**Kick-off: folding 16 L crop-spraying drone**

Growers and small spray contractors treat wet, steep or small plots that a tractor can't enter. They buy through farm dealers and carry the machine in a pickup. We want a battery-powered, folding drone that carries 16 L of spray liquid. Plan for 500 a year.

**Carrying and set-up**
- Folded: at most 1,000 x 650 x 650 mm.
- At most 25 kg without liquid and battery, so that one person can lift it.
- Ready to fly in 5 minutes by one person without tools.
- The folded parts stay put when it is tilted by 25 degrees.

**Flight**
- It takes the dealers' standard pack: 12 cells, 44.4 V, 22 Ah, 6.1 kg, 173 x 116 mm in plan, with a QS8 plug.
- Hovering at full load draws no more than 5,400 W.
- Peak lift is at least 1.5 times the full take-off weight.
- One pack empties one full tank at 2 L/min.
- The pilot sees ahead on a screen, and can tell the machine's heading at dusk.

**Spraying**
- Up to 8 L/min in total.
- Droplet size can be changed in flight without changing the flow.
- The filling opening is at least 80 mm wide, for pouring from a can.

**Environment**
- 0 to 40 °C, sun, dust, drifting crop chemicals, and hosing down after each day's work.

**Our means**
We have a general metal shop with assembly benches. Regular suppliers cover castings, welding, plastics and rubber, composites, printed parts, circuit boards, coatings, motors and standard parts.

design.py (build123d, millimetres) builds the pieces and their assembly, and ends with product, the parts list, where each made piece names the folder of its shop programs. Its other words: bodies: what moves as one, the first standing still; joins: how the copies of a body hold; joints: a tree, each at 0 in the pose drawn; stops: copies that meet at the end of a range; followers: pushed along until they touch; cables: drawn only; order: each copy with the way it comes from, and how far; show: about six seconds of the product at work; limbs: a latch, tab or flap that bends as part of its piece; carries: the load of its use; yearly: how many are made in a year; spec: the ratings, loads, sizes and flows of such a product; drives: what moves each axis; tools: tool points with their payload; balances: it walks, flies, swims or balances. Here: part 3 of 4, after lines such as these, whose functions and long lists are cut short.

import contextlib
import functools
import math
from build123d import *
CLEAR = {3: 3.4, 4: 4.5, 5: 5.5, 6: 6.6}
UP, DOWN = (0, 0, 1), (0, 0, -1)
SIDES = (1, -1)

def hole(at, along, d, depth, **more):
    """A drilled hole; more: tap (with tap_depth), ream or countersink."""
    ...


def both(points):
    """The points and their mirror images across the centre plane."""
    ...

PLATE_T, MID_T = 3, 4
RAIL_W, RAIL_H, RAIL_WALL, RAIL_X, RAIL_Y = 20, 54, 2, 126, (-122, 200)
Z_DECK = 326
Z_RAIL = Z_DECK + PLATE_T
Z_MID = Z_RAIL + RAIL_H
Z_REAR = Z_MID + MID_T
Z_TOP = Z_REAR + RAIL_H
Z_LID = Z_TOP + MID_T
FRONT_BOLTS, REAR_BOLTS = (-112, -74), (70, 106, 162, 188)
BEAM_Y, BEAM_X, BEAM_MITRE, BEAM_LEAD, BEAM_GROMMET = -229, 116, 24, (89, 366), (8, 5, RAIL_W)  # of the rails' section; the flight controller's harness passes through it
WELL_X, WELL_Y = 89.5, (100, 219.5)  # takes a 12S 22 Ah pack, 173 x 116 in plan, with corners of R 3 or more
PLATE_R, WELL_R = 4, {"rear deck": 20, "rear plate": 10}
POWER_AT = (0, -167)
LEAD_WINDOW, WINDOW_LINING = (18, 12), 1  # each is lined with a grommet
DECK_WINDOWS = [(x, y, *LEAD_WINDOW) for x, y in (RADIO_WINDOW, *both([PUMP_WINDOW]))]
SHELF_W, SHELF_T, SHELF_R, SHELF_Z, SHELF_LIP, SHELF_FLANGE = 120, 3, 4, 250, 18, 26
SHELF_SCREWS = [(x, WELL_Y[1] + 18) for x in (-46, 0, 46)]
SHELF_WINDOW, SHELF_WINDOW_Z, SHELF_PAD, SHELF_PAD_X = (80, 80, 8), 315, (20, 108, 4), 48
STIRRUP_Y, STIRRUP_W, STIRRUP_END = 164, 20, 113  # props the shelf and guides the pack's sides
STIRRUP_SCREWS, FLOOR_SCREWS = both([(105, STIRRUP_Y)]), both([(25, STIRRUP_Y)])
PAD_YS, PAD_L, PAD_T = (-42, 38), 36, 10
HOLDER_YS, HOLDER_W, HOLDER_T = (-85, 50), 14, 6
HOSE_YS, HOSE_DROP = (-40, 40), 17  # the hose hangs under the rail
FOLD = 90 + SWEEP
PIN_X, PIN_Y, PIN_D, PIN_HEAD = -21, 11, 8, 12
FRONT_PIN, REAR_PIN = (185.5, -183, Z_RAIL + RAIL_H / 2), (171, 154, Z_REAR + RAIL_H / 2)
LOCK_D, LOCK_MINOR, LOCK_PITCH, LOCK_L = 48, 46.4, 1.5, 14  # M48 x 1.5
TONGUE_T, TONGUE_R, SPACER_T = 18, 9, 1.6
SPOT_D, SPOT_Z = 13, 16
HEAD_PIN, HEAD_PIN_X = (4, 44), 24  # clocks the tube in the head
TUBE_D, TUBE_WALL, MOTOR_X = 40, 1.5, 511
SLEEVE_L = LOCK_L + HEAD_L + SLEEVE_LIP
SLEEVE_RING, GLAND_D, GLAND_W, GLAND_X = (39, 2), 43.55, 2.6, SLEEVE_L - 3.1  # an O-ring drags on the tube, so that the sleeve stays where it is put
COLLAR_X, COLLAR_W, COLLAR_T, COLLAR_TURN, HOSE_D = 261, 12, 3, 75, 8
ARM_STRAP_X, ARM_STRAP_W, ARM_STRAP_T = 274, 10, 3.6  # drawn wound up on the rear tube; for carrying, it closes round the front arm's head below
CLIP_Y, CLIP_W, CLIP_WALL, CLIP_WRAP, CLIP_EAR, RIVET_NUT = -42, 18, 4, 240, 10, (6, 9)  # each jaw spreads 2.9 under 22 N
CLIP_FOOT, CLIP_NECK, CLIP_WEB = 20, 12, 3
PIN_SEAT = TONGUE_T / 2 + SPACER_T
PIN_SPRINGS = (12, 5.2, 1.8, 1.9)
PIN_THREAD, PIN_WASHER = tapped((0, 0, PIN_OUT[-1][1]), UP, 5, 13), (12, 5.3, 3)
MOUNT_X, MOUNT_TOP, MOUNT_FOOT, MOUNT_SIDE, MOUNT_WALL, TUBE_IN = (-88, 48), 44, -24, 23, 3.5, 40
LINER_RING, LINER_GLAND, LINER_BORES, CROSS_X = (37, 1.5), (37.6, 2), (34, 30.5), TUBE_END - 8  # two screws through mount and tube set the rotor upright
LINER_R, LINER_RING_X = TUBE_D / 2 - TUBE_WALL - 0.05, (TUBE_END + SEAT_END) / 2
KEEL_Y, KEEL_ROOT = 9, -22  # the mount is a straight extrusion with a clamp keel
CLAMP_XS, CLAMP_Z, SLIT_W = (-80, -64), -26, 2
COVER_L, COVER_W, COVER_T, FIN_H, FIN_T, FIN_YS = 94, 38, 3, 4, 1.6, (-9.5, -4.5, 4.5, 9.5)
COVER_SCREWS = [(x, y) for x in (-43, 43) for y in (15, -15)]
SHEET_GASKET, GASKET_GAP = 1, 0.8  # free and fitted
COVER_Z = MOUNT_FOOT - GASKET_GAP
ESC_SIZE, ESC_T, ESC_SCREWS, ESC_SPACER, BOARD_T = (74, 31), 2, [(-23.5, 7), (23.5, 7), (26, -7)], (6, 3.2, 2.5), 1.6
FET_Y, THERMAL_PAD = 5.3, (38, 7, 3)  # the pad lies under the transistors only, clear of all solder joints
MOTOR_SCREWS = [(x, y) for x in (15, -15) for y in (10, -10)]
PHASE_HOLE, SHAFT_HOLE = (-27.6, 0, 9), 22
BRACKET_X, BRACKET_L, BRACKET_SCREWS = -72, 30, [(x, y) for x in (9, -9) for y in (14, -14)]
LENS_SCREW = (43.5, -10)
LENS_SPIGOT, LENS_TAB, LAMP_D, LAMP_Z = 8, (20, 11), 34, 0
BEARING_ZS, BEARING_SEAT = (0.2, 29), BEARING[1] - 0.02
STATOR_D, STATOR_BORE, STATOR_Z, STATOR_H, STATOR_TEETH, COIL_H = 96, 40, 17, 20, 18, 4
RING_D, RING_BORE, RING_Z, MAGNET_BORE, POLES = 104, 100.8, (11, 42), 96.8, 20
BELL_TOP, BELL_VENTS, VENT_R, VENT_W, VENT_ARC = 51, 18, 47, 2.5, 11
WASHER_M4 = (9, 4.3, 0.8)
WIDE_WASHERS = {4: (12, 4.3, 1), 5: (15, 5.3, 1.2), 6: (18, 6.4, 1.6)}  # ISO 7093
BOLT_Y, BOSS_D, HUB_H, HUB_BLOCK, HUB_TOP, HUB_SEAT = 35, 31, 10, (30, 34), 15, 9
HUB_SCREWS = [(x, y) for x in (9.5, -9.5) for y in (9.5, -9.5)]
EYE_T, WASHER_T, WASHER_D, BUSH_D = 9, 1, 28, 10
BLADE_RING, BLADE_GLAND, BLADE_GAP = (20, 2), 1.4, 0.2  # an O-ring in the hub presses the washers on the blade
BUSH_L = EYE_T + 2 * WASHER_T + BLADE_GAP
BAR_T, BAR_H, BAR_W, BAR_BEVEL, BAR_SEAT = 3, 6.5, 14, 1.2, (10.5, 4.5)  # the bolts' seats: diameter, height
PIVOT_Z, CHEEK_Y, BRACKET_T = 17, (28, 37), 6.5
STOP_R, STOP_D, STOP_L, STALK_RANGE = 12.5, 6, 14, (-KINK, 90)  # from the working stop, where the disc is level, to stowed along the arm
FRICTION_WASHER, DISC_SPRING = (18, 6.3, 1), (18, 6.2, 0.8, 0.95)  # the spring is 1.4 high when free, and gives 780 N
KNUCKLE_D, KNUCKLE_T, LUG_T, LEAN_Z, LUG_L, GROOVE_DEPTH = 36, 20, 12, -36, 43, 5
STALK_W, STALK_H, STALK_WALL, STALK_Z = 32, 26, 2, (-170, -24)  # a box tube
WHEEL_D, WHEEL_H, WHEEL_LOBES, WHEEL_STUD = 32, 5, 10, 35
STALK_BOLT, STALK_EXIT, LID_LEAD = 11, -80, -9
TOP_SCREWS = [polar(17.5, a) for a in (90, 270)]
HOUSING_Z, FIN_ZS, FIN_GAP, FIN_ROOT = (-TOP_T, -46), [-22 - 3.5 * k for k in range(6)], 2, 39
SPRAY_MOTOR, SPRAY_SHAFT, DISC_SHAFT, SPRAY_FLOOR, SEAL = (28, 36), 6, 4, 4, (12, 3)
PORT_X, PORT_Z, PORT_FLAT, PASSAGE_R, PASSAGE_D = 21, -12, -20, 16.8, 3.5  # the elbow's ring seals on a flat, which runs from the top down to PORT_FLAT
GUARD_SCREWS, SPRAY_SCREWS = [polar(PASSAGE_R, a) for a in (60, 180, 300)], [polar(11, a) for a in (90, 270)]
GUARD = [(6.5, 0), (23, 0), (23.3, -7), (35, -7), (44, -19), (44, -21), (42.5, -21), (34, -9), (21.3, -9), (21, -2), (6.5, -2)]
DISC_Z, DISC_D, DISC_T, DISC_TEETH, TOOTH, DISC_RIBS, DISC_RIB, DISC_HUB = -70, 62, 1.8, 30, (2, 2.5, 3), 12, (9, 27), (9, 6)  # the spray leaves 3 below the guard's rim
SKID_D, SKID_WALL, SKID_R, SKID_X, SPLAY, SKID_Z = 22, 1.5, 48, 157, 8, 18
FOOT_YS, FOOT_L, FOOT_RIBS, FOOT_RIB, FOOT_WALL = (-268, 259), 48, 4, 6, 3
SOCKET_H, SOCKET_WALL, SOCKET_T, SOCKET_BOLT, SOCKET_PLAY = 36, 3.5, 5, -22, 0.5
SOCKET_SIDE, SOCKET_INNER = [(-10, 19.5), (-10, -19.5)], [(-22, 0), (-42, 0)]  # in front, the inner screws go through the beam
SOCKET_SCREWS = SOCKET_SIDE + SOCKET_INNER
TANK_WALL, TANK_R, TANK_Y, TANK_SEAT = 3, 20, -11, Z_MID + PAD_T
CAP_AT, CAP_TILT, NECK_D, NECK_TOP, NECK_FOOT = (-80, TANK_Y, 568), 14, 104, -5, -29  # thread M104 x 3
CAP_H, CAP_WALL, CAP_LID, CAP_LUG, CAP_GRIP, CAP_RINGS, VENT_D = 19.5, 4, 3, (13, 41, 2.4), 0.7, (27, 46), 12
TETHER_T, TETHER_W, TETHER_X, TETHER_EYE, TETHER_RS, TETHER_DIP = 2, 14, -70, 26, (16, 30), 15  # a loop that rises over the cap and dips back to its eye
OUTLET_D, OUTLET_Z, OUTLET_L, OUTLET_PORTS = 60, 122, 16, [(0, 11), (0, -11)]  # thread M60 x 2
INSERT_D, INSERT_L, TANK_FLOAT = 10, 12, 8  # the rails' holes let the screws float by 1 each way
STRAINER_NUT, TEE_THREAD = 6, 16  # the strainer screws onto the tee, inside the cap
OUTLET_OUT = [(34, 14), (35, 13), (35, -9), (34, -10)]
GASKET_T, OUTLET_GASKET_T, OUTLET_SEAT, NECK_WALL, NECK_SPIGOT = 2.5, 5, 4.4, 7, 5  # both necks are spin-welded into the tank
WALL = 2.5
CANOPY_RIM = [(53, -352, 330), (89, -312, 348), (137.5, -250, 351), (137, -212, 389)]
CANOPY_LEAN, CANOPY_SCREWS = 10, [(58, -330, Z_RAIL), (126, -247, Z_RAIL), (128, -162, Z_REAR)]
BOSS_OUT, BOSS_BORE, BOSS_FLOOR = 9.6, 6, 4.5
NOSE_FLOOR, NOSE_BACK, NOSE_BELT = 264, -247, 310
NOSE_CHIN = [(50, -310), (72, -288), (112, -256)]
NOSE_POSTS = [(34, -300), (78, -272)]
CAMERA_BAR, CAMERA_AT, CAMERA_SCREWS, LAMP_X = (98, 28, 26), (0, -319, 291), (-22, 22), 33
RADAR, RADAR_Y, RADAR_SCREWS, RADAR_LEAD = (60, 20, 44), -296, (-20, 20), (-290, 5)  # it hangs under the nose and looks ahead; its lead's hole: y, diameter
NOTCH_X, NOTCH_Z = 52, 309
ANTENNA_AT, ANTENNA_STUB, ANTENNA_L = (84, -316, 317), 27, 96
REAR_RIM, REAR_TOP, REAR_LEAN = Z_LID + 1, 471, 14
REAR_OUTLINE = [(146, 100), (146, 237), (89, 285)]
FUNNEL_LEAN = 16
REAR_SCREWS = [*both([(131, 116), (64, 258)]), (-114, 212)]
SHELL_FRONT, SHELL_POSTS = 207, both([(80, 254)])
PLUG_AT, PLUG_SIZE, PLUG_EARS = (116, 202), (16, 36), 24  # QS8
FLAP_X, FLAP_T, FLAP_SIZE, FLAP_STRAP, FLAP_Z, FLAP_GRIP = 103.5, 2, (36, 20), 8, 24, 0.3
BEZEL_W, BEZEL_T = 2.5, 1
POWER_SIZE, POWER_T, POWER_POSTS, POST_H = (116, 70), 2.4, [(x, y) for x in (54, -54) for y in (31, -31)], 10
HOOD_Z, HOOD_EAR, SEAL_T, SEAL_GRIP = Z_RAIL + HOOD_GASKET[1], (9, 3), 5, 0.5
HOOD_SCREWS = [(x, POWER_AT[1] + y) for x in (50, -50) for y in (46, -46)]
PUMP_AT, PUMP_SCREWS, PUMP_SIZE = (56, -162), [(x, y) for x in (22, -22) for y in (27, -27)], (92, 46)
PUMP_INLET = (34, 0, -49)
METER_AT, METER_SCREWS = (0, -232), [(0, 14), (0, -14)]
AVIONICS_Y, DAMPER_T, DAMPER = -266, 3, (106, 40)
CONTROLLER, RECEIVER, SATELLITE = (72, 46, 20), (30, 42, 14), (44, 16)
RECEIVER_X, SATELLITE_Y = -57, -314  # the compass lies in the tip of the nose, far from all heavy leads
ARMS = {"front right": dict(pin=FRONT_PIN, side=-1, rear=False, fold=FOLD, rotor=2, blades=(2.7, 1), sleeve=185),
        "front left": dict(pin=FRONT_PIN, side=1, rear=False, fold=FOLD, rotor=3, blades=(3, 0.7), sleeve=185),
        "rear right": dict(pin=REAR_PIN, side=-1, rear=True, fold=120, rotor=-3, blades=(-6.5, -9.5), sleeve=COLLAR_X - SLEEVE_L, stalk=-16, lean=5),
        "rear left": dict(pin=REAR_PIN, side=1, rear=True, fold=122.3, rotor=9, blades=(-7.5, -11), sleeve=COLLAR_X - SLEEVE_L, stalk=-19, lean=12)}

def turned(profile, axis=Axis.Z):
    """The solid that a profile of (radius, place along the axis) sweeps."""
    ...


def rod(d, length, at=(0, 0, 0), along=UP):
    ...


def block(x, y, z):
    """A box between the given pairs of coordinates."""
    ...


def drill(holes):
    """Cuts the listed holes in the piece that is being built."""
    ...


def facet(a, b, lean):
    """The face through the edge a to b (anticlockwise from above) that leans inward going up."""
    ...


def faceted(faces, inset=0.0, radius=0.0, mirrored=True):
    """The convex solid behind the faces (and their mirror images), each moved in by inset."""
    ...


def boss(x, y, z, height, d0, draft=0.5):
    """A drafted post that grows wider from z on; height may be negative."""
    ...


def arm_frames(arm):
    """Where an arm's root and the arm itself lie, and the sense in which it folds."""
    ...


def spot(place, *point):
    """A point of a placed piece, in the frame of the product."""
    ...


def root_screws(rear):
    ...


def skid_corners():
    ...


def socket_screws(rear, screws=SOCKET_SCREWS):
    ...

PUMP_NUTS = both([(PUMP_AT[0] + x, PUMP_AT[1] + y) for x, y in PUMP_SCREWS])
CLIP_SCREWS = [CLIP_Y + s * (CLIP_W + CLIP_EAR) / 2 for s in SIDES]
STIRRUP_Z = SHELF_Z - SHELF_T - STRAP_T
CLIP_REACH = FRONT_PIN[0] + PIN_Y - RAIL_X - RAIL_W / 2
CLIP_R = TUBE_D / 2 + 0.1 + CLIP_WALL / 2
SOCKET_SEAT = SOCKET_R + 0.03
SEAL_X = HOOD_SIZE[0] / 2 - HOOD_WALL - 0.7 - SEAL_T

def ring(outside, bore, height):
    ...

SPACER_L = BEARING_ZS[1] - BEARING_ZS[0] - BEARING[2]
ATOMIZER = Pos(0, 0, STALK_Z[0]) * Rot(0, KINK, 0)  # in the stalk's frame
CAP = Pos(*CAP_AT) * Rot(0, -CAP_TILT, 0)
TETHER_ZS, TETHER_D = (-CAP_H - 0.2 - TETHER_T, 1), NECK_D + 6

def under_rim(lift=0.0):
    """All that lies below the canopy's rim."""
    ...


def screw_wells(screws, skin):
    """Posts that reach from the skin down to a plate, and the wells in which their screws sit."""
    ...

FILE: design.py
def nose_faces():
    """An upright belt under the canopy's rim, and the chin's facets below it."""
    belt = [(-CANOPY_RIM[0][0], CANOPY_RIM[0][1]), *(p[:2] for p in CANOPY_RIM[:3]), (CANOPY_RIM[2][0], -200)]
    chin = [(-NOSE_CHIN[0][0], NOSE_CHIN[0][1]), *NOSE_CHIN, (NOSE_CHIN[2][0], -200)]
    faces = [((0, 0, NOSE_FLOOR), DOWN)]
    for a, b, c in zip(belt, belt[1:], chin[1:]):
        point, out = facet((*a, 345), (*b, 345), -2)
        reach = (point - Vector(*c, point.Z)).dot(out)
        faces += [(point, out), facet((*a, NOSE_BELT), (*b, NOSE_BELT), -math.degrees(math.atan(reach / (NOSE_BELT - NOSE_FLOOR))))]
    return faces


NOSE_END = ((0, NOSE_BACK + 7, 351), (0, 1, -0.17))


def nose_body(inset=0.0, end=0.0):
    notch = faceted([((0, CAMERA_AT[1], CAMERA_AT[2]), (0, 1, 0.02)), ((NOTCH_X, 0, NOTCH_Z), (1, 0, 0.03)), ((0, 0, NOTCH_Z), UP)], -inset)
    return (faceted(nose_faces(), inset) & faceted([NOSE_END], end)).cut(notch)


def antenna_place(side):
    """On the belt's slanted facet, z out of it and y upward."""
    point, n = nose_faces()[5 if ANTENNA_AT[1] > CANOPY_RIM[1][1] else 3]
    at = Vector(ANTENNA_AT) - n * (Vector(ANTENNA_AT) - point).dot(n)
    n = Vector(side * n.X, n.Y, n.Z)
    return Plane(origin=(side * at.X, at.Y, at.Z), z_dir=n, x_dir=Vector(UP).cross(n)).location


CAMERA = Plane(origin=CAMERA_AT, z_dir=(0, -1, -0.02), x_dir=(1, 0, 0)).location
RADAR_SEAT = Plane(origin=(0, RADAR_Y, NOSE_FLOOR), z_dir=DOWN, x_dir=(1, 0, 0)).location
NOSE_HOLES = [*(hole((x, RADAR_Y, NOSE_FLOOR - 1), UP, CLEAR[3], 5) for x in RADAR_SCREWS), hole((0, RADAR_LEAD[0], NOSE_FLOOR - 1), UP, RADAR_LEAD[1], 5),
              *(hole(spot(CAMERA, x, 0, 1), Plane(CAMERA).z_dir * -1, d, 6) for x, d in [(CAMERA_SCREWS[0], CLEAR[3]), (CAMERA_SCREWS[1], CLEAR[3]), (0, 7)]),
              *(hole(spot(antenna_place(s), 0, 0, 1), Plane(antenna_place(s)).z_dir * -1, 6.5, 5) for s in SIDES)]


def nose_moulding():
    with BuildPart() as part:
        add(nose_body())
        add(nose_body(WALL, -5), mode=Mode.SUBTRACT)
        add(under_rim(), mode=Mode.INTERSECT)
        for x, y in both(NOSE_POSTS):
            add(boss(x, y, Z_DECK, NOSE_FLOOR - Z_DECK, 6) & nose_body(WALL / 2))
            add(rod(2.3, 10, (x, y, Z_DECK), DOWN), mode=Mode.SUBTRACT)
    return part.part


def make_nose_shell():
    with BuildPart() as part:
        add(nose_moulding())
        drill(NOSE_HOLES)
    return part.part


def rear_faces(lean):
    rim = [(x, y, REAR_RIM) for x, y in [*REAR_OUTLINE, (-REAR_OUTLINE[-1][0], REAR_OUTLINE[-1][1])]]
    return [facet(a, b, lean) for a, b in zip(rim, rim[1:])]


def well(lean, inset):
    corners = [(x, y, REAR_RIM) for x, y in ((WELL_X, 0), (WELL_X, WELL_Y[1] - 6), (WELL_X - 6, WELL_Y[1]), (-WELL_X, WELL_Y[1]))]
    return faceted([facet(a, b, -lean) for a, b in zip(corners, corners[1:])], -inset)


def rear_body(inset=0.0):
    faces = [*rear_faces(REAR_LEAN), ((0, WELL_Y[0], REAR_RIM), (0, -1, 0.03)), ((0, 0, REAR_TOP), UP), ((0, 0, REAR_RIM - 10), DOWN)]
    return faceted(faces, inset, 4 - inset).cut(well(FUNNEL_LEAN, inset))


def make_rear_cover():
    with BuildPart() as part:
        add(rear_body())
        add(rear_body(WALL), mode=Mode.SUBTRACT)
        split(bisect_by=Plane.XY.offset(REAR_RIM))
        screw_wells([(x, y, Z_LID) for x, y in REAR_SCREWS], rear_body(WALL / 2))
        with BuildSketch(Plane.XY.offset(REAR_TOP)):
            with Locations(PLUG_AT):
                RectangleRounded(PLUG_SIZE[0] + 0.6, PLUG_SIZE[1] + 0.6, 5.3)
            with Locations((FLAP_X, PLUG_AT[1])):
                Rectangle(FLAP_T - 0.2, FLAP_STRAP)
        extrude(amount=-WALL - 0.5, mode=Mode.SUBTRACT)
    return part.part


def make_rear_shell():
    """Lines the well and shuts the rear bay; it stands on the rear deck, under the rear plate."""
    outside = lambda inset: faceted([*rear_faces(-3), ((0, 0, Z_REAR), DOWN), ((0, 0, REAR_RIM + 2 * inset), UP)], inset)
    with BuildPart() as part:
        add(outside(0))
        add(outside(WALL), mode=Mode.SUBTRACT)
        add(faceted([((0, SHELL_FRONT, Z_TOP), (0, 1, 0.02))]), mode=Mode.SUBTRACT)
        liner = faceted([((0, 0, Z_REAR), DOWN), ((0, 0, Z_TOP), UP), ((0, WELL_Y[0] + 4, Z_TOP), (0, -1, -0.02))])
        add(well(-1.1, 2) & liner)
        add(well(-1, 0), mode=Mode.SUBTRACT)
        for x, y in SHELL_POSTS:
            add(boss(x, y, Z_TOP, 1 - RAIL_H, 9))
            add(boss(x, y, Z_TOP, -RAIL_H, CLEAR[4]), mode=Mode.SUBTRACT)
    return part.part


def make_socket_flap():
    """Stands open; z points to the socket, y upward from the cover's top."""
    w, h = FLAP_SIZE
    with BuildPart() as part:
        with BuildSketch():
            with Locations((0, -WALL - 2)):
                Rectangle(FLAP_STRAP, FLAP_Z, align=(Align.CENTER, Align.MIN))
            with Locations((0, -WALL - 0.1)):
                Trapezoid(FLAP_STRAP + 3, 4, 60, rotation=180, align=(Align.CENTER, Align.MIN))  # barb under the cover
            with Locations((0, FLAP_Z)):
                RectangleRounded(w, h, 5)
        extrude(amount=FLAP_T / 2, both=True)
        with BuildSketch(Plane.XY.offset(FLAP_T / 2)):
            with Locations((0, FLAP_Z)):
                RectangleRounded(PLUG_SIZE[1] - 4 + 2 * FLAP_GRIP, PLUG_SIZE[0] - 4 + 2 * FLAP_GRIP, 3 + FLAP_GRIP)  # tight in the socket's mouth
                RectangleRounded(PLUG_SIZE[1] - 8, PLUG_SIZE[0] - 8, 1.5, mode=Mode.SUBTRACT)
        extrude(amount=4)
    return part.part


def make_socket_bezel():
    """Grips the socket, and shuts the gap round it in the cover."""
    w, length = PLUG_SIZE
    with BuildPart() as part:
        with BuildSketch():
            RectangleRounded(w + 2 * BEZEL_W, length + 2 * BEZEL_W, 6)
            RectangleRounded(w - 0.3, length - 0.3, 4.85, mode=Mode.SUBTRACT)
        extrude(amount=BEZEL_T)
    return part.part


# ---------------------------------------------------------------- bought parts
HEADS = {"ISO4762": {3: (5.5, 3, 2.5), 4: (7, 4, 3), 5: (8.5, 5, 4), 6: (10, 6, 5)}, "ISO7380": {3: (5.7, 1.65, 2), 4: (7.6, 2.2, 2.5), 5: (9.5, 2.75, 3), 6: (10.5, 3.3, 4)},
         "ISO10642": {3: (6.72, 1.86, 2), 4: (8.96, 2.48, 2.5)}, "TAPPING": {2.9: (5.5, 2.4, 1.5)}}  # head diameter, head height, key


def make_screw(kind, d, length):
    head, high, key = HEADS[kind][d]
    shank = [(0, -length), (0.38 * d, -length), (d / 2, 0.12 * d - length)]
    top = 0 if kind == "ISO10642" else high
    outline = {"ISO4762": [(d / 2, 0), (head / 2, 0), (head / 2, 0.9 * high), (head / 2 - 0.1 * high, high)], "ISO10642": [(d / 2, -high), (head / 2, 0)]}.get(
        kind, [(d / 2, 0), (head / 2, 0), (head / 2, 0.15 * high), (0.42 * head, 0.55 * high), (0.28 * head, high)])
    with BuildPart() as part:
        add(turned([*shank, *outline, (0, top)]))
        with BuildSketch(Plane.XY.offset(top)):
            RegularPolygon(key / 2, 6, major_radius=False)
        extrude(amount=-0.55 * high, mode=Mode.SUBTRACT)
    return part.part


def make_nut(d, flats, high, collar=0.0):
    with BuildPart() as part:
        with BuildSketch():
            RegularPolygon(flats / 2, 6, major_radius=False)
        extrude(amount=high)
        if collar:
            add(rod(flats - 0.5, high + collar))
        add(rod(d, 20), mode=Mode.SUBTRACT)
    return part.part


def make_board_post():
    with BuildPart() as part:
        add(make_nut(3, 5.5, POST_H))
        add(rod(3, PLATE_T + 1.5, (0, 0, -PLATE_T)))
    return part.part


def make_grommet(d, bore, length):
    """Its flange lies on z = 0."""
    with BuildPart() as part:
        add(turned([(bore / 2, 1), (d / 2 + 1.2, 1), (d / 2 + 1.2, 0), (d / 2 + 0.12, 0), (d / 2 + 0.12, -length), (bore / 2, -length)]))
    return part.part


def make_window_grommet():
    """Its flange lies on z = 0."""
    with BuildPart() as part:
        for grown, high, mode in ((1.2, 1, Mode.ADD), (0.12, -PLATE_T, Mode.ADD), (-WINDOW_LINING, PLATE_T, Mode.SUBTRACT)):
            with BuildSketch():
                RectangleRounded(*(side + 2 * grown for side in LEAD_WINDOW), PLATE_R + grown)
            extrude(amount=high, both=mode == Mode.SUBTRACT, mode=mode)
    return part.part


def make_rivet_nut():
    """As set; its small countersunk rim lies flush on z = 0."""
    with BuildPart() as part:
        with BuildSketch():
            Circle(RIVET_NUT[0] / 2 + 0.02)
            Circle(2, mode=Mode.SUBTRACT)
        extrude(amount=-RIVET_NUT[1])
    return part.part


def make_o_ring(bore, cord):
    with BuildPart() as part:
        Torus((bore + cord) / 2, cord / 2)
    return part.part


def make_disc_spring(outside, bore, thick, high):
    with BuildPart() as part:
        add(turned([(outside / 2, 0), (outside / 2, thick), (bore / 2, high), (bore / 2, high - thick)]))
    return part.part


def make_thumb_wheel():
    with BuildPart() as part:
        with BuildSketch():
            Circle(WHEEL_D / 2)
            with PolarLocations(WHEEL_D / 2 + 1, WHEEL_LOBES):
                Circle(3.5, mode=Mode.SUBTRACT)
        extrude(amount=WHEEL_H)
        add(rod(6, WHEEL_STUD, along=DOWN))
    return part.part


def make_stator():
    """Stamped stack with its coils; z from the top of the mount."""
    with BuildPart() as part:
        with BuildSketch(Plane.XY.offset(STATOR_Z)):
            Circle(33)
            Circle(STATOR_BORE / 2 + 0.02, mode=Mode.SUBTRACT)
            with PolarLocations(27, 6, start_angle=30):
                Circle(3.6, mode=Mode.SUBTRACT)
        extrude(amount=STATOR_H)
        with Locations((0, 0, STATOR_Z + STATOR_H / 2)):
            with PolarLocations(38, STATOR_TEETH):
                Box(12, 10, STATOR_H + 2 * COIL_H)
            with PolarLocations(STATOR_D / 2 - 2.5, STATOR_TEETH):
                Box(4, 13, STATOR_H)
    return part.part


def make_magnet_ring():
    with BuildPart() as part:
        add(Pos(0, 0, RING_Z[0]) * ring(RING_D, RING_BORE, RING_Z[1] - RING_Z[0]))
        with BuildSketch(Plane.XY.offset(STATOR_Z - 1)):
            Circle(RING_BORE / 2 + 0.5)
            Circle(MAGNET_BORE / 2, mode=Mode.SUBTRACT)
            with PolarLocations(MAGNET_BORE / 2, POLES):
                Rectangle(3.8, 2, mode=Mode.SUBTRACT)
        extrude(amount=STATOR_H + 2)
    return part.part


SPRAY_Z = HOUSING_Z[1] + SPRAY_FLOOR


def make_spray_motor():
    with BuildPart() as part:
        add(rod(*SPRAY_MOTOR, (0, 0, SPRAY_Z)))
        add(turned([(0, SPRAY_Z), (SPRAY_SHAFT / 2 + 0.05, SPRAY_Z), (SPRAY_SHAFT / 2 + 0.05, SPRAY_Z + 6), (6, SPRAY_Z + 6), (6, SPRAY_Z + 26), (0, SPRAY_Z + 26)]), mode=Mode.SUBTRACT)
        for x, y in SPRAY_SCREWS:
            add(rod(3, 6, (x, y, SPRAY_Z)), mode=Mode.SUBTRACT)
    return part.part


DISC_SEAT, SHAFT_TIP = DISC_Z + DISC_HUB[1] + WASHER_M4[2], DISC_Z - 10


def make_spray_rotor():
    """The shaft is stepped: the nut clamps the disc between two washers against that shoulder."""
    with BuildPart() as part:
        add(rod(11.6, 19.8, (0, 0, SPRAY_Z + 6.1)))
        add(rod(SPRAY_SHAFT, SPRAY_Z - DISC_SEAT + 7, (0, 0, DISC_SEAT)))
        add(rod(DISC_SHAFT, DISC_SEAT - SHAFT_TIP, (0, 0, SHAFT_TIP)))
        add(block((DISC_SHAFT / 2 - 0.5, 5), (-5, 5), (SHAFT_TIP, DISC_SEAT)), mode=Mode.SUBTRACT)
    return part.part


def make_elbow(thread, length, size, mouths=(1,)):
    """A push-in hose elbow or tee: its thread points to -z, its mouths along x."""
    with BuildPart() as part:
        with BuildSketch():
            RegularPolygon(size / 2, 6, major_radius=False)
        extrude(amount=4)
        add(rod(thread, length, along=DOWN))
        add(rod(size - 1, size + 6))
        for s in mouths:
            add(rod(size - 2, size + 4, (0, 0, size / 2 + 5), (s, 0, 0)))
        add(rod(thread / 2, length + size / 2 + 6, (0, 0, -length)), mode=Mode.SUBTRACT)
        for s in mouths:
            add(rod(thread / 2 - 0.2, size + 5, (0, 0, size / 2 + 5), (s, 0, 0)), mode=Mode.SUBTRACT)
    return part.part


def make_strainer():
    with BuildPart() as part:
        add(turned([(6, 0), (9.5, 0), (9.5, 30), (0, 30), (0, 29), (8.5, 29), (8.5, STRAINER_NUT), (6, STRAINER_NUT)]))
        for z in (10, 17, 24):
            for a in (0, 90):
                add(Rot(0, 0, a) * rod(5, 30, (-15, 0, z), (1, 0, 0)), mode=Mode.SUBTRACT)
    return part.part


def make_float_switch():
    with BuildPart() as part:
        add(turned([(0, -10), (4, -10), (4, 0), (7, 0), (7, 3), (3.5, 3), (3.5, 26), (9, 26), (9, 42), (3.5, 42), (3.5, 50), (0, 50)]))
    return part.part


def make_breather():
    z = TETHER_ZS[1] + TETHER_T + 0.1
    with BuildPart() as part:
        add(turned([(2, -8), (VENT_D / 2, -8), (VENT_D / 2, z), (14, z), (14, z + 3.5), (13, z + 4.5), (0, z + 4.5), (0, z + 2), (2, z + 2)]))
    return part.part


def make_tank_insert():
    return ring(INSERT_D, 6, INSERT_L)


def make_pump():
    """Hangs from its feet at z = 0; the head lies at +x, with its inlet below and an outlet to either side, one of them plugged."""
    length, d = PUMP_SIZE
    with BuildPart() as part:
        Box(56, 64, 3, align=(Align.CENTER, Align.CENTER, Align.MAX))
        add(block((-20, 20), (-12, 12), (-8, -1)))
        add(rod(d - 4, length - 24, (-length / 2, 0, -d / 2 - 3), (1, 0, 0)))
        add(block((length / 2 - 24, length / 2), (-d / 2 + 2, d / 2 - 2), (-d - 3, -3)))
        add(rod(11, 12, PUMP_INLET, DOWN))
        add(rod(9, 68, (PUMP_INLET[0], -34, -d / 2 - 3), (0, 1, 0)))
        drill([hole((x, y, 0), DOWN, CLEAR[4], 3) for x, y in PUMP_SCREWS])
    return part.part


def make_flow_meter():
    with BuildPart() as part:
        Box(12, 36, 2, align=(Align.CENTER, Align.CENTER, Align.MAX))
        add(block((-16, 16), (-9, 9), (-40, -1)))
        for s in SIDES:
            add(rod(9, 10, (s * 15, 0, -16), (s, 0, 0)))
            add(rod(9, 10, (s * 15, 0, -32), (s, 0, 0)))
        drill([hole((x, y, 0), DOWN, CLEAR[3], 2) for x, y in METER_SCREWS])
    return part.part


def make_case(w, l, h):
    with BuildPart() as part:
        with BuildSketch():
            RectangleRounded(w, l, 4)
        extrude(amount=h)
        chamfer(part.edges().group_by(Axis.Z)[-1], 1.5)
    return part.part


def make_camera_bar():
    w, h, deep = CAMERA_BAR
    with BuildPart() as part:
        with BuildSketch():
            RectangleRounded(w, h, 11)
        extrude(amount=deep)
        fillet(part.edges().group_by(Axis.Z)[-1], 2)
        add(rod(15, 5, (0, -3, deep - 1)))
        add(rod(9, 2, (0, -3, deep + 3)), mode=Mode.SUBTRACT)
        for s in SIDES:
            add(rod(17, 4, (s * LAMP_X, 0, deep - 4)), mode=Mode.SUBTRACT)
        for x in CAMERA_SCREWS:
            add(rod(3, 8, (x, 0, 0)), mode=Mode.SUBTRACT)
    return part.part


def make_radar():
    """z points down from its seat under the nose."""
    with BuildPart() as part:
        add(make_case(*RADAR))
        for x in RADAR_SCREWS:
            add(rod(3, 8, (x, 0, 0)), mode=Mode.SUBTRACT)
    return part.part


def make_headlamp():
    with BuildPart() as part:
        add(turned([(0, 0), (8.5, 0), (8.5, 3.6), (7.5, 3.6), (3, 1.2), (2, 2.4), (0, 2.8)]))
    return part.part


def make_antenna():
    with BuildPart() as part:
        add(turned([(0, -9), (3, -9), (3, 0), (6, 0), (6, 4), (4.8, 5), (4.8, ANTENNA_STUB + 5), (0, ANTENNA_STUB + 5)]))
        add(Plane(origin=(0, 4, ANTENNA_STUB), z_dir=(0, -1, 0)).location * turned([(0, 0), (5.6, 0), (5.6, 24), (4, ANTENNA_L - 2), (2.5, ANTENNA_L), (0, ANTENNA_L)]))
    return part.part


PLUG_H = REAR_TOP + 1 - Z_LID

def make_battery_socket():
    with BuildPart() as part:
        with BuildSketch():
            RectangleRounded(*PLUG_SIZE, 5)
        extrude(amount=PLUG_H)
        with BuildSketch():
            RectangleRounded(9, 2 * PLUG_EARS + 9, 4)
        extrude(amount=3)
        with BuildSketch(Plane.XY.offset(PLUG_H)):
            RectangleRounded(PLUG_SIZE[0] - 4, PLUG_SIZE[1] - 4, 3)
        extrude(amount=-14, mode=Mode.SUBTRACT)
        for s in SIDES:
            add(rod(8, 10, (0, s * 8.5, PLUG_H - 15)))
        drill([hole((0, s * PLUG_EARS, 3), DOWN, CLEAR[3], 4) for s in SIDES])
    return part.part


# ---------------------------------------------------------------- where each copy goes, in the order of assembly
# Screws in tapped metal are set with thread lock, which also seals them; all others have lock nuts or cut their own thread.
places, bodies, joins, joints, stops, drives, cables, limbs, followers = {}, {"frame": []}, [], [], [], [], [], [], []
order = []
benches = [order]


def put(piece, where, body="frame", way=UP, travel=40, step=True, **more):
    """Places one copy, or a list of copies, as one step; gives their names."""
    names = []
    for place in where if isinstance(where, list) else [where]:
        places.setdefault(piece, []).append(place)
        names.append(f"{piece}-{len(places[piece])}")
    bodies.setdefault(body, []).extend(names)
    if step:
        benches[-1].append({"put": list(names), **({} if "path" in more else {"from": [round(v, 5) for v in way], "travel": travel}), **more})
    else:
        benches[-1][-1]["put"] += names
    return names if isinstance(where, list) else names[0]


@contextlib.contextmanager
def aside(name, way, travel):
    """What is put in here is built on a bench of its own, and then goes in as one."""
    benches.append([])
    yield
    steps = benches.pop()
    benches[-1] += [{"group": name, "steps": steps}, {"put": ["@" + name], "from": [round(v, 5) for v in way], "travel": travel}]


def toward(place, *way):
    return tuple(round(v, 6) for v in Vector(spot(place, *(1000 * w for w in way))) / 1000 - Vector(spot(place, 0, 0, 0)) / 1000)


def fasten(piece, points, way=UP, body="frame", frame=Location(), travel=30):
    """Screws, nuts or washers at points of that frame; they come from way, which their z faces."""
    return put(piece, [frame * Plane(origin=p, z_dir=way).location for p in points], body, toward(frame, *way), travel)


def level(points, z):
    return [(x, y, z) for x, y in points]


def hinge(name, on, moves, at, axis, span=None, **more):
    joints.append({"name": name, "type": "hinge", "on": on, "moves": moves, "at": list(at), "axis": list(axis), **({"range": sorted(round(v, 2) for v in span)} if span else {}), **more})


def flipped(sense):
    return Rot(0 if sense > 0 else 180, 0, 0)


def put_roots(rear):
    return {name: put("Hinge root", arm_frames(arm)[0] * flipped(arm_frames(arm)[2])) for name, arm in ARMS.items() if arm["rear"] == rear}


def put_sockets(rear):
    leg = skid_corners()[-1 if rear else 0]
    screws = socket_screws(rear, SOCKET_SCREWS if rear else SOCKET_SIDE)
    put("Leg socket", [Pos(s * leg.X, leg.Y, leg.Z) * Rot(0, 0, 90 - 90 * s) for s in SIDES], way=DOWN)
    fasten("Sunk screw M4x16" if rear else "Button screw M4x16", level(screws, Z_REAR if rear else Z_RAIL))
    fasten("Lock nut M4", level(screws, leg.Z - SOCKET_T), DOWN, travel=12)


def put_clip(side):
    place = Plane(origin=(side * (RAIL_X + RAIL_W / 2), CLIP_Y, FRONT_PIN[2]), z_dir=(side, 0, 0), x_dir=(0, 1, 0)).location
    clips[side] = put("Arm clip", place, way=(side, 0, 0)), place
    fasten("Cap screw M4x10", [(y - CLIP_Y, 0, CLIP_WALL) for y in CLIP_SCREWS], frame=place)


def clip_jaws(name, side, tube):
    """The tube spreads both jaws on its way in and out."""
    clip, place = clips[side]
    root = CLIP_NECK / 2 + 1.5
    for s in SIDES:
        jaw = f"{name} {'upper' if s == side else 'lower'} jaw"
        ys = sorted((s * root, s * TUBE_D))
        limbs.append({"name": jaw, "of": clip, "box": [[-CLIP_W, ys[0], CLIP_REACH - CLIP_R - CLIP_WALL / 2], [CLIP_W, ys[1], CLIP_REACH + CLIP_R]],
                      "at": list(spot(place, 0, s * root, CLIP_REACH - math.sqrt(CLIP_R ** 2 - root ** 2))), "axis": list(toward(place, -s, 0, 0)), "range": [0, 7]})
        followers.append({"joint": jaw, "between": [jaw, tube], "toward": -1})


def build_shelf():
    with aside("shelf", DOWN, 200):
        shelf = put("Battery shelf", Location())
        joins.extend([cushion, shelf, "glue"] for cushion in put("Shelf pad", [Pos(s * SHELF_PAD_X, sum(WELL_Y) / 2, SHELF_Z) for s in SIDES]))
        put("Pack strap", Pos(0, STIRRUP_Y, 0), way=DOWN, travel=200)
        put("Shelf stirrup", Pos(0, STIRRUP_Y, 0), way=DOWN, travel=150)
        fasten("Button screw M4x16", level(FLOOR_SCREWS, SHELF_Z))
        fasten("Lock nut M4", level(FLOOR_SCREWS, STIRRUP_Z - SHELF_T), DOWN, travel=12)
    fasten("Sunk screw M4x16", level(SHELF_SCREWS + STIRRUP_SCREWS, Z_REAR))
    fasten("Lock nut M4", level(SHELF_SCREWS + STIRRUP_SCREWS, Z_MID - SHELF_T), DOWN, travel=12)


def build_frame():
    deck = put("Nose deck", Pos(0, 0, Z_DECK))
    joins.extend([nut, deck, "crimp"] for nut in fasten("Rivet nut", level(PUMP_NUTS, Z_DECK), DOWN))
    joins.extend([grommet, deck, "press"] for grommet in fasten("Window grommet", [(x, y, Z_RAIL) for x, y, *_ in DECK_WINDOWS]))
    roots.update(put_roots(False))
    fasten("Button screw M4x10", level(root_screws(False), Z_DECK), DOWN)
    put_sockets(False)
    rails.update(zip(SIDES, put("Side rail", [Pos(s * RAIL_X, 0, Z_RAIL + RAIL_H / 2) for s in SIDES], travel=70)))
    with aside("beam", UP, 70):
        beam = put("Cross beam", Pos(0, BEAM_Y, FRONT_PIN[2]))
        joins.append([fasten("Beam grommet", [(BEAM_LEAD[0], BEAM_Y - RAIL_W / 2, BEAM_LEAD[1])], (0, -1, 0))[0], beam, "press"])
    put("Front plate", Pos(0, 0, Z_MID))
    fasten("Sunk screw M4x12", level(root_screws(False), Z_REAR))
    fasten("Cap screw M4x75", level(socket_screws(False, SOCKET_INNER), Z_REAR), travel=80)
    fasten("Lock nut M4", level(socket_screws(False, SOCKET_INNER), Z_DECK - SOCKET_T), DOWN, travel=12)
    with aside("rear frame", UP, 40):
        put("Rear deck", Pos(0, 0, Z_MID))
        roots.update(put_roots(True))
        fasten("Sunk screw M4x12", level(root_screws(True), Z_MID), DOWN)
    front, rear = (both([(RAIL_X, y) for y in ys]) for ys in (FRONT_BOLTS, REAR_BOLTS))
    fasten("Cap screw M4x70", level(front, Z_REAR), travel=75)
    fasten("Lock nut M4", level(front, Z_DECK), DOWN, travel=12)
    put("Backing bar", [Pos(s * RAIL_X, 0, Z_RAIL - MID_T) for s in SIDES], way=DOWN)
    fasten("Cap screw M4x65", level(rear, Z_RAIL - MID_T), DOWN, travel=70)
    put_sockets(True)
    for s, name in zip(SIDES, ("Left skid", "Right skid")):
        with aside(name.lower(), DOWN, 50):
            skid = put(name, Location())
            for y in FOOT_YS:
                joins.append([put("Foot", Pos(s * SKID_X, y, SKID_Z) * Rot(0, 0, 90), along=skid), skid, "press"])
    for leg, way in ((skid_corners()[0], -1), (skid_corners()[-1], 1)):
        fasten("Cap screw M4x35", [(s * leg.X, leg.Y + way * SOCKET_SEAT, leg.Z + SOCKET_BOLT) for s in SIDES], (0, way, 0), travel=45)
        fasten("Lock nut M4", [(s * leg.X, leg.Y - way * SOCKET_SEAT, leg.Z + SOCKET_BOLT) for s in SIDES], (0, -way, 0), travel=12)
    build_shelf()
    put("Rear shell", Location(), travel=70)
    put("Rear plate", Pos(0, 0, Z_TOP))
    fasten("Button screw M4x10", level(root_screws(True), Z_LID))
    fasten("Cap screw M4x70", level(SHELL_POSTS, Z_LID), travel=75)
    fasten("Lock nut M4", level(SHELL_POSTS, Z_MID), DOWN, travel=12)
    for s in SIDES:
        holders = [Plane(origin=(s * (RAIL_X - RAIL_W / 2), y, FRONT_PIN[2]), x_dir=(-s, 0, 0), z_dir=(0, s, 0)).location for y in HOLDER_YS]
        joins.extend([holder, rails[s], "glue"] for holder in put("Loom holder", holders, way=(-s, 0, 0)))
        joins.extend([nut, rails[s], "crimp"] for nut in fasten("Rivet nut", [(s * (RAIL_X + RAIL_W / 2), y, FRONT_PIN[2]) for y in CLIP_SCREWS], (s, 0, 0)))
        put_clip(s)
        holders = [Plane(origin=(s * RAIL_X, y, Z_RAIL), x_dir=(s, 0, 0), z_dir=(0, -s, 0)).location for y in HOSE_YS]
        joins.extend([holder, rails[s], "glue"] for holder in put("Hose holder", holders, way=DOWN))


Z_BOARD = Z_RAIL + POST_H
Z_AVIONICS = Z_RAIL + DAMPER_T
PUMPS = {s: Pos(s * PUMP_AT[0], PUMP_AT[1], Z_DECK) * Rot(0, 0, 90 - 90 * s) for s in SIDES}
METER = Pos(*METER_AT, Z_DECK)
POWER = Pos(*POWER_AT, Z_BOARD)
OUTLET = Pos(0, TANK_Y, OUTLET_Z - OUTLET_SEAT)


def build_equipment():
    for place in PUMPS.values():
        put("Pump", place, way=DOWN)
        fasten("Button screw M4x10", level(PUMP_SCREWS, -3), DOWN, frame=place)
    put("Flow meter", METER, way=DOWN)
    fasten("Button screw M3x5", level(METER_SCREWS, -2), DOWN, frame=METER)
    put("Hood gasket", Pos(*POWER_AT, Z_RAIL), travel=70)
    fasten("Board post", level(POWER_POSTS, -POST_H), frame=POWER, travel=70)
    put("Power board", POWER, travel=60)
    fasten("Button screw M3x8", level(POWER_POSTS, POWER_T), frame=POWER)
    with aside("hood", UP, 70):
        put("Power hood", Location())
        for piece, x in (("Left lead seal", SEAL_X), ("Right lead seal", -SEAL_X - SEAL_T)):
            put(piece, Plane.YZ.offset(x).location, way=DOWN, travel=70)
    fasten("Button screw M3x8", level(HOOD_SCREWS, HOOD_Z + HOOD_EAR[1]), travel=70)
    damper = put("Damper", Pos((RECEIVER_X - RECEIVER[0] / 2 + CONTROLLER[0] / 2) / 2, AVIONICS_Y, Z_RAIL))
    cushion = put("Satellite damper", Pos(0, SATELLITE_Y, Z_RAIL))
    joins.extend([foam, "Nose deck-1", "glue"] for foam in (damper, cushion))
    for piece, x, y, foam in (("Flight controller", 0, AVIONICS_Y, damper), ("Receiver", RECEIVER_X, AVIONICS_Y, damper), ("Satellite unit", 0, SATELLITE_Y, cushion)):
        joins.append([put(piece, Pos(x, y, Z_AVIONICS)), foam, "glue"])
    with aside("nose", (0, -1, 0), 130):
        put("Nose shell", Location())
        bar = put("Camera bar", CAMERA, way=toward(CAMERA, 0, 0, 1))
        joins.extend([lamp, bar, "glue"] for lamp in put("Headlamp", [CAMERA * Pos(s * LAMP_X, 0, CAMERA_BAR[2] - 4) for s in SIDES], step=False))  # they come fitted in the bar
        fasten("Button screw M3x8", [(x, 0, -WALL) for x in CAMERA_SCREWS], DOWN, frame=CAMERA, travel=12)
        put("Radar", RADAR_SEAT, way=DOWN)
        fasten("Button screw M3x8", [(x, 0, -WALL) for x in RADAR_SCREWS], DOWN, frame=RADAR_SEAT, travel=12)
        for s in SIDES:
            put("Antenna", antenna_place(s), way=toward(antenna_place(s), 0, 0, 1))
            fasten("Thin nut M6", [(0, 0, -WALL)], DOWN, frame=antenna_place(s), travel=9)
    fasten("Tapping screw 2.9x9.5", level(both(NOSE_POSTS), Z_RAIL))
    put("Battery socket", Pos(*PLUG_AT, Z_LID))
    fasten("Button screw M3x8", [(PLUG_AT[0], PLUG_AT[1] + s * PLUG_EARS, Z_LID + 3) for s in SIDES])


def build_tank():
    for s in SIDES:
        joins.extend([cushion, rails[s], "glue"] for cushion in put("Tank pad", [Pos(s * RAIL_X, y, Z_MID) for y in PAD_YS]))
    with aside("tank", UP, 320):
        tank = put("Tank", Location())
        feet = [Pos(s * RAIL_X, TANK_Y, Z_MID) for s in SIDES]
        joins.extend([foot, tank, "weld"] for foot in put("Tank boss", feet, way=DOWN))
        put("Tank insert", feet, way=DOWN)
        joins.append([put("Filler neck", CAP * Pos(0, 0, NECK_TOP), way=toward(CAP, 0, 0, 1)), tank, "weld"])
        joins.append([put("Outlet neck", Pos(0, TANK_Y, OUTLET_Z) * Rot(180, 0, 0), way=DOWN), tank, "weld"])
        with aside("outlet", DOWN, 70):
            put("Outlet cap", OUTLET)
            put("Outlet gasket", OUTLET)
            put("Float switch", OUTLET * Pos(*OUTLET_PORTS[1], 0))
            put("Outlet tee", OUTLET * Pos(*OUTLET_PORTS[0], OUTLET_OUT[-1][1]) * Rot(180, 0, 0), way=DOWN)
            put("Strainer", OUTLET * Pos(*OUTLET_PORTS[0], 0))
    for s in SIDES:
        put("Wide washer M6", Pos(s * RAIL_X, TANK_Y, Z_RAIL - WIDE_WASHERS[6][2]), path=[[0, 0, -30], [s * 120, 0, 0]])
    fasten("Cap screw M6x65", level(both([(RAIL_X, TANK_Y)]), Z_RAIL - WIDE_WASHERS[6][2]), DOWN, travel=75)


def build_cap():
    joins.append([put("Neck ring", CAP, way=toward(CAP, 0, 0, 1), travel=50), "Filler neck-1", "press"])
    put("Cap tether", CAP, way=toward(CAP, 0, 0, 1), travel=50)
    with aside("cap", toward(CAP, 0, 0, 1), 50):
        put("Tank cap", CAP)
        put("Cap gasket", CAP * Pos(0, 0, NECK_TOP), way=toward(CAP, 0, 0, -1))
    put("Breather", CAP, way=toward(CAP, 0, 0, 1))


def build_covers():
    cover = put("Rear cover", Location())
    fasten("Button screw M3x8", level(REAR_SCREWS, Z_LID + BOSS_FLOOR))
    joins.append([put("Socket flap", Plane(origin=(FLAP_X, PLUG_AT[1], REAR_TOP), z_dir=(1, 0, 0), x_dir=(0, 1, 0)).location), cover, "press"])
    joins.append([put("Socket bezel", Pos(*PLUG_AT, REAR_TOP)), "Battery socket-1", "press"])
    put("Canopy", Location(), travel=170)
    fasten("Button screw M3x8", [(s * x, y, z + BOSS_FLOOR) for s in SIDES for x, y, z in CANOPY_SCREWS], travel=60)


def opened(arm):
    return -arm_frames(arm)[2] * arm["fold"]


def unit_frame(arm):
    return arm_frames(arm)[1] * Pos(MOTOR_X, 0, 0)


def rotor_frame(arm):
    return Pos(spot(unit_frame(arm), 0, 0, MOUNT_TOP)) * Rot(0, 0, arm["rotor"] + 90)


ESC_Z = COVER_Z + ESC_SPACER[2] + ESC_T  # the controller's top face


def build_power_unit(name, arm):
    body, rotor, unit = name + " arm", name + " rotor", unit_frame(arm)
    motor, spin, out = unit * Pos(0, 0, MOUNT_TOP), rotor_frame(arm), toward(unit, 1, 0, 0)
    mount = put("Motor mount", unit, body)
    with aside(name + " motor", UP, 30):
        carrier = put("Stator carrier", motor, body)
        for z in BEARING_ZS[::-1]:
            joins.append([put("Bearing outer ring", motor * Pos(0, 0, z), body, DOWN, 50), carrier, "press"])
            put("Bearing inner ring", spin * Pos(0, 0, z), rotor, step=False)
            if z == BEARING_ZS[1]:
                put("Bearing spacer", motor * Pos(0, 0, z - SPACER_L), body, DOWN)
                put("Shaft spacer", spin * Pos(0, 0, z - SPACER_L), rotor, DOWN)
        stator = put("Stator", motor, body)
        with aside(name + " bell", UP, 60):
            bell = put("Bell", spin, rotor)
            shaft, magnets = put("Motor shaft", spin, rotor, travel=60), put("Magnet ring", spin, rotor, DOWN)
        fasten("Wide washer M5", [(0, 0, BEARING_ZS[0])], DOWN, rotor, spin)
        keeper = fasten("Button screw M5x10", [(0, 0, BEARING_ZS[0] - WIDE_WASHERS[5][2])], DOWN, rotor, spin)[0]
    joins.extend([[stator, carrier, "glue"], [magnets, bell, "glue"], [shaft, bell, "press"], [keeper, shaft, "glue"]])  # the last is thread lock
    fasten("Cap screw M4x10", level(MOTOR_SCREWS, MOUNT_TOP - MOUNT_WALL), DOWN, body, unit, 80)
    joins.append([fasten("Phase grommet", [(*PHASE_HOLE[:2], MOUNT_TOP - MOUNT_WALL)], DOWN, body, unit, 80)[0], mount, "press"])
    bay = unit * Pos(0, 0, COVER_Z)
    with aside(name + " controller", DOWN, 30):
        cover = put("Mount cover", bay, body)
        put("Cover gasket", bay, body)
        joins.append([put("Thermal pad", bay * Pos(0, FET_Y, 0), body), cover, "glue"])  # it is self-adhesive
        joins.extend([spacer, cover, "glue"] for spacer in fasten("Board spacer", level(ESC_SCREWS, 0), UP, body, bay))
        put("Motor controller", bay * Pos(0, 0, ESC_SPACER[2]), body)
        fasten("Button screw M3x8", level(ESC_SCREWS, ESC_Z), UP, body, unit)
    fasten("Cap screw M3x8", level(COVER_SCREWS, COVER_Z - COVER_T), DOWN, body, unit)
    for x, s in zip(MOUNT_X, (-1, 1)):
        joins.append([put("Mount cap", unit * Plane(origin=(x, 0, 0), z_dir=(s, 0, 0), x_dir=(0, s, 0)).location, body, toward(unit, s, 0, 0)), mount, "glue"])
    end = unit * Plane(origin=(MOUNT_X[1], 0, 0), z_dir=(1, 0, 0), x_dir=(0, 1, 0)).location
    with aside(name + " lamp", out, 20):
        lens = put("Lens", end, body)
        joins.append([put("Red lamp board" if arm["side"] > 0 else "Green lamp board", end * Pos(0, 0, LAMP_Z - BOARD_T), body, toward(unit, -1, 0, 0)), lens, "glue"])
    joins.append([lens, mount, "glue"])  # bedded in silicone
    for s in SIDES:
        fasten("Button screw M3x8", [(LENS_SCREW[0], s * MOUNT_SIDE, LENS_SCREW[1])], (0, s, 0), body, unit)
    put("Blade hub", spin * Pos(0, 0, BELL_TOP), rotor)
    fasten("Cap screw M4x16", level(HUB_SCREWS, BELL_TOP + HUB_SEAT), UP, rotor, spin)
    hinge(rotor, body, rotor, spot(spin, 0, 0, 0), UP, after=ALL_OPEN)
    drives.append({"joint": rotor, "by": [stator, magnets], "rated": 4.2, "peak": 7, "speed": 24000})  # the motor controller caps it at 4,000 rpm; full hover asks 4.04 N m at 2,990 rpm
    return mount


def stalk_frames(arm):
    outboard = -arm_frames(arm)[2]
    knuckle = unit_frame(arm) * Pos(BRACKET_X, outboard * (CHEEK_Y[1] + FRICTION_WASHER[2] + KNUCKLE_T / 2), PIVOT_Z) * Rot(0, arm["stalk"], 0)
    return knuckle, knuckle * Pos(0, 0, LEAN_Z) * Rot(-outboard * arm["lean"], 0, 0) * Pos(0, 0, -LEAN_Z), outboard


NOZZLE_ELBOW = Pos(PORT_X, 0, PORT_Z) * Rot(0, 90, 0) * Rot(0, 0, 180)
# The stalk leans until its mouth meets the knuckle's lug
LEAN = math.degrees(math.acos(LUG_T / 2 / math.hypot(STALK_H / 2 - STALK_WALL, STALK_Z[1] - LEAN_Z)) - math.atan2(STALK_Z[1] - LEAN_Z, STALK_H / 2 - STALK_WALL))


def build_stalk(name, arm, mount):
    side = name.split()[1]
    body, fold, lean, disc = name + " arm", side + " knuckle", side + " stalk", side + " disc"
    knuckle, stalk, o = stalk_frames(arm)
    base, head, out = unit_frame(arm) * Pos(BRACKET_X, 0, 0) * Rot(0, 0, 90 - 90 * o), stalk * ATOMIZER, toward(knuckle, 0, o, 0)
    up, down = toward(head, 0, 0, 1), toward(head, 0, 0, -1)
    with aside(side + " bracket", UP, 50):
        bracket = put("Stalk bracket", base, body)
        pin = fasten("Stop pin", [(0, CHEEK_Y[0], PIVOT_Z + STOP_R)], (0, 1, 0), body, base)[0]
    fasten("Cap screw M3x10", level(BRACKET_SCREWS, MOUNT_TOP + BRACKET_T), UP, body, base)
    grommet = fasten("Long grommet", [(0, 0, MOUNT_TOP + BRACKET_T)], UP, body, base)[0]
    joins.extend([[pin, bracket, "press"], [grommet, bracket, "press"], [grommet, mount, "press"]])
    fasten("Friction washer", [(0, CHEEK_Y[1], PIVOT_Z)], (0, 1, 0), body, base)
    with aside(side + " stalk", out, 60):
        tube = put("Stalk", stalk, lean)
        joins.append([fasten("Lead grommet", [(-STALK_W / 2, 0, STALK_EXIT)], (-1, 0, 0), lean, stalk)[0], tube, "press"])
        lug = put("Knuckle", knuckle, fold, toward(stalk, 0, 0, 1))
        fasten("Cap screw M4x40", [(STALK_W / 2, 0, LEAN_Z)], (1, 0, 0), lean, stalk, 45)
        fasten("Lock nut M4", [(-STALK_W / 2, 0, LEAN_Z)], (-1, 0, 0), lean, stalk)
        with aside(side + " atomizer", toward(stalk, 0, 0, -1), 40):
            housing = put("Atomizer housing", head, lean)
            joins.append([put("Shaft seal", head * Pos(0, 0, HOUSING_Z[1] + 0.5), lean, down), housing, "press"])
            motor = put("Spray motor", head, lean, up, 70)
            rotor = put("Spray rotor", head, disc, step=False)
            fasten("Sunk screw M3x8", level(SPRAY_SCREWS, HOUSING_Z[1]), DOWN, lean, head)
            lid = put("Atomizer lid", head, lean, up)
            joins.append([fasten("Lead grommet", [(LID_LEAD, 0, 0)], UP, lean, head)[0], lid, "press"])
            fasten("Cap screw M3x10", level(TOP_SCREWS, 0), UP, lean, head)
            put("Nozzle elbow", head * NOZZLE_ELBOW, lean, toward(head, 1, 0, 0))
            put("Feed gasket", head * Pos(0, 0, HOUSING_Z[1] - GASKET_GAP), lean, down)
            put("Disc guard", head * Pos(0, 0, HOUSING_Z[1]), lean, down)
            fasten("Cap screw M3x8", level(GUARD_SCREWS, HOUSING_Z[1] + GUARD[-1][1]), DOWN, lean, head)
            fasten("Washer M4", [(0, 0, DISC_SEAT)], DOWN, disc, head)
            put("Spray disc", head * Pos(0, 0, DISC_Z), disc, down)
            fasten("Wide washer M4", [(0, 0, DISC_Z - DISC_T)], DOWN, disc, head)
            fasten("Lock nut M4", [(0, 0, DISC_Z - DISC_T - WIDE_WASHERS[4][2])], DOWN, disc, head)
        fasten("Cap screw M4x35", [(0, o * STALK_H / 2, STALK_BOLT)], (0, o, 0), lean, head, 40)
        fasten("Lock nut M4", [(0, -o * STALK_H / 2, STALK_BOLT)], (0, -o, 0), lean, head)
    stack = [("Friction washer", FRICTION_WASHER[2]), ("Wide washer M6", WIDE_WASHERS[6][2]), ("Disc spring", DISC_SPRING[3]), ("Thumb wheel", 0)]
    washer, *_ = [fasten(piece, [(0, o * (KNUCKLE_T / 2 + sum(high for _, high in stack[:k])), 0)], (0, o, 0), body, knuckle, 40)[0] for k, (piece, _) in enumerate(stack)]
    span = [a - arm["stalk"] for a in STALK_RANGE]
    hinge(side + " stalk fold", body, fold, spot(knuckle, 0, 0, 0), toward(knuckle, 0, 1, 0), span, holds_by=[washer, lug], after={**TURNED_OUT, side + " stalk lean": -STOW_LEAN - arm["lean"]})
    stops.extend({"joint": side + " stalk fold", "at": a, "between": [lug, pin]} for a in span)
    hinge(side + " stalk lean", fold, lean, spot(stalk, 0, 0, LEAN_Z), toward(stalk, -o, 0, 0), [s * LEAN - arm["lean"] for s in SIDES], holds_by=[tube, lug])
    hinge(disc, lean, disc, spot(head, 0, 0, 0), up)
    drives.append({"joint": disc, "by": [motor, rotor], "rated": 0.075, "peak": 0.18, "speed": 51000})  # 4.5 L/min at full speed ask 0.064 N m, seal and air 0.008


# To open: undo the rear arms' straps, turn the front blades outward and stow the stalks; then, one side at a time so that it stays on its feet, swing out and lock the front arm and then the rear one
STOW_LEAN = 12
STOWED = {f"{name.split()[1]} stalk {joint}": end - arm[key] for name, arm in ARMS.items() if arm["rear"] for joint, key, end in (("fold", "stalk", STALK_RANGE[1]), ("lean", "lean", -STOW_LEAN))}
TURNED_OUT = {name + " rotor": 180 * arm["side"] for name, arm in ARMS.items() if not arm["rear"]}
OPEN = {name: {name + " fold": opened(arm)} for name, arm in ARMS.items()}
LOCKED = {name: {name + " lock.slide": -LOCK_L - arm["sleeve"]} for name, arm in ARMS.items()}
ALL_OPEN = {name + " fold": opened(arm) for name, arm in ARMS.items()}


def collar_frame(arm):
    return arm_frames(arm)[1] * Pos(COLLAR_X, 0, 0) * Rot(-arm_frames(arm)[2] * COLLAR_TURN, 0, 0) * Rot(0, 90, 0)


def build_arm(name, arm):
    root, frame, sense = arm_frames(arm)
    body, lock, out = name + " arm", name + " sleeve", toward(frame, 1, 0, 0)
    pivot = frame * flipped(sense) * Pos(PIN_X, PIN_Y, 0)
    with aside(body, (arm["side"], 0, 0), 120):
        head = put("Arm head", frame * flipped(sense), body)
        joins.append([put("Head grommet", frame * flipped(sense) * Rot(0, 90, 0), body, out, 50), head, "press"])
        tube = put("Arm tube", frame, body, out, 50)
        pin, liner = put("Head pin", frame * Pos(HEAD_PIN_X, 0, 0), body, travel=50), put("Tube liner", unit_frame(arm), body, out, 50)
        with aside(lock, out, 300):
            put("Lock sleeve", frame * Pos(arm["sleeve"], 0, 0), lock)
            drag = put("Sleeve ring", frame * Pos(arm["sleeve"] + GLAND_X, 0, 0) * Rot(0, 90, 0), lock, out, 10)
        if arm["rear"]:
            joins.append([put("Hose collar", collar_frame(arm), body, out, 230), tube, "press"])
            joins.append([put("Arm strap", frame * Pos(ARM_STRAP_X, 0, 0) * Rot(0, 90, 0), body, out, 230), tube, "glue"])
        put("Liner ring", unit_frame(arm) * Pos(LINER_RING_X, 0, 0) * Rot(0, 90, 0), body, out, 10)
        with aside(name + " power unit", out, 50):
            mount = build_power_unit(name, arm)
        for s in SIDES:
            fasten("Button screw M4x8", [(CROSS_X, s * MOUNT_SIDE, 0)], (0, s, 0), body, unit_frame(arm))
        fasten("Cap screw M4x16", [(x, KEEL_Y, CLAMP_Z) for x in CLAMP_XS], (0, 1, 0), body, unit_frame(arm))
        if arm["rear"]:
            build_stalk(name, arm, mount)
        else:
            joins.append([fasten("Blanking plug", [(BRACKET_X, 0, MOUNT_TOP)], UP, body, unit_frame(arm))[0], mount, "press"])
            fasten("Button screw M3x5", level(BRACKET_SCREWS, MOUNT_TOP), UP, body, unit_frame(arm) * Pos(BRACKET_X, 0, 0))
        spacers = [fasten("Hinge spacer", [(0, 0, s * TONGUE_T / 2)], (0, 0, s), body, pivot)[0] for s in SIDES]
        joins.extend([spacer, head, "glue"] for spacer in spacers)
    joins.extend([[tube, head, "glue"], [pin, head, "glue"], [liner, tube, "glue"], [mount, tube, "clamp"]])
    put("Hinge pin", pivot * Pos(0, 0, PIN_SEAT), path=[[0, 0, sense * 28], [-arm["side"] * 1.5, 0, 0], [0, 0, sense * 120]])
    fasten("Pin washer", [(0, 0, -SPOT_Z)], DOWN, frame=pivot, travel=14)
    fasten("Hinge springs", [(0, 0, -SPOT_Z - PIN_WASHER[2])], DOWN, frame=pivot, travel=14)
    fasten("Button screw M5x16", [(0, 0, -SPOT_Z - PIN_WASHER[2] - PIN_SPRINGS[3])], DOWN, frame=pivot, travel=18)
    front = name.replace("rear", "front")
    hinge(name + " fold", "frame", body, spot(pivot, 0, 0, 0), UP, (opened(arm), sense * (FOLD - arm["fold"])), holds_by=[spacers[1], roots[name]], after={**TURNED_OUT, **STOWED, **({**OPEN[front], **LOCKED[front]} if arm["rear"] else {})})
    stops.append({"joint": name + " fold", "at": opened(arm), "between": [head, roots[name]]})
    back = COLLAR_X if arm["rear"] else MOTOR_X + MOUNT_X[0]
    joints.append({"name": name + " lock", "type": "turn-slide", "on": body, "moves": lock, "at": list(spot(frame, arm["sleeve"], 0, 0)), "axis": list(out),
                   "range": [-LOCK_L - arm["sleeve"], back - SLEEVE_L - arm["sleeve"]], "holds_by": [drag, tube], "after": ALL_OPEN})
    if not arm["rear"]:
        clip_jaws(name, arm["side"], tube)


blade_turns = {}
BLADE_SWING = (108, 113)  # past straight, until the trailing or the leading edge meets the hub


def build_blades(name, arm):
    rotor, seat = name + " rotor", rotor_frame(arm) * Pos(0, 0, BELL_TOP + HUB_H)
    bolts = [(0, s * BOLT_Y) for s in SIDES]
    fasten("Blade bush", level(bolts, 0), UP, rotor, seat)
    fasten("Blade ring", level(bolts, (BLADE_GAP - BLADE_GLAND) / 2), UP, rotor, seat)
    fasten("Blade washer", level(bolts, BLADE_GAP), UP, rotor, seat)
    blades = []
    for which, s, splay in zip(("inner", "outer"), (arm["side"], -arm["side"]), arm["blades"]):
        heading = 90 - arm["side"] * splay if arm["rear"] else arm["side"] * splay - 90
        at, joint = spot(seat, 0, s * BOLT_Y, BLADE_GAP + WASHER_T + EYE_T / 2), f"{name} {which} blade"
        blades.append((joint, at, put("CCW blade" if arm_frames(arm)[2] < 0 else "CW blade", Pos(at) * Rot(0, 0, heading), joint, path=[[0, 0, BUSH_L], [arm["side"] * 150, 0, 0]])))
        blade_turns[joint] = round((arm["rotor"] + 90 + 90 * s - heading + 180) % 360 - 180, 1)
    for (joint, at, blade), washer in zip(blades, fasten("Blade washer", [(0, s * BOLT_Y, BUSH_L - WASHER_T) for s in (arm["side"], -arm["side"])], UP, rotor, seat)):
        hinge(joint, rotor, joint, at, UP, (0, blade_turns[joint] + math.copysign(BLADE_SWING[(blade_turns[joint] > 0) == (arm_frames(arm)[2] < 0)], blade_turns[joint])), holds_by=[washer, blade], after=ALL_OPEN)
    put("Clamp bar", seat * Pos(0, 0, BUSH_L), rotor)
    fasten("Cap screw M6x25", level(bolts, BUSH_L + BAR_SEAT[1]), UP, rotor, seat)


roots, rails, clips = {}, {}, {}
build_frame()
build_equipment()
build_tank()
build_covers()
for arm_name, arm_pose in ARMS.items():
    build_arm(arm_name, arm_pose)
for arm_name, arm_pose in ARMS.items():
    build_blades(arm_name, arm_pose)
build_cap()
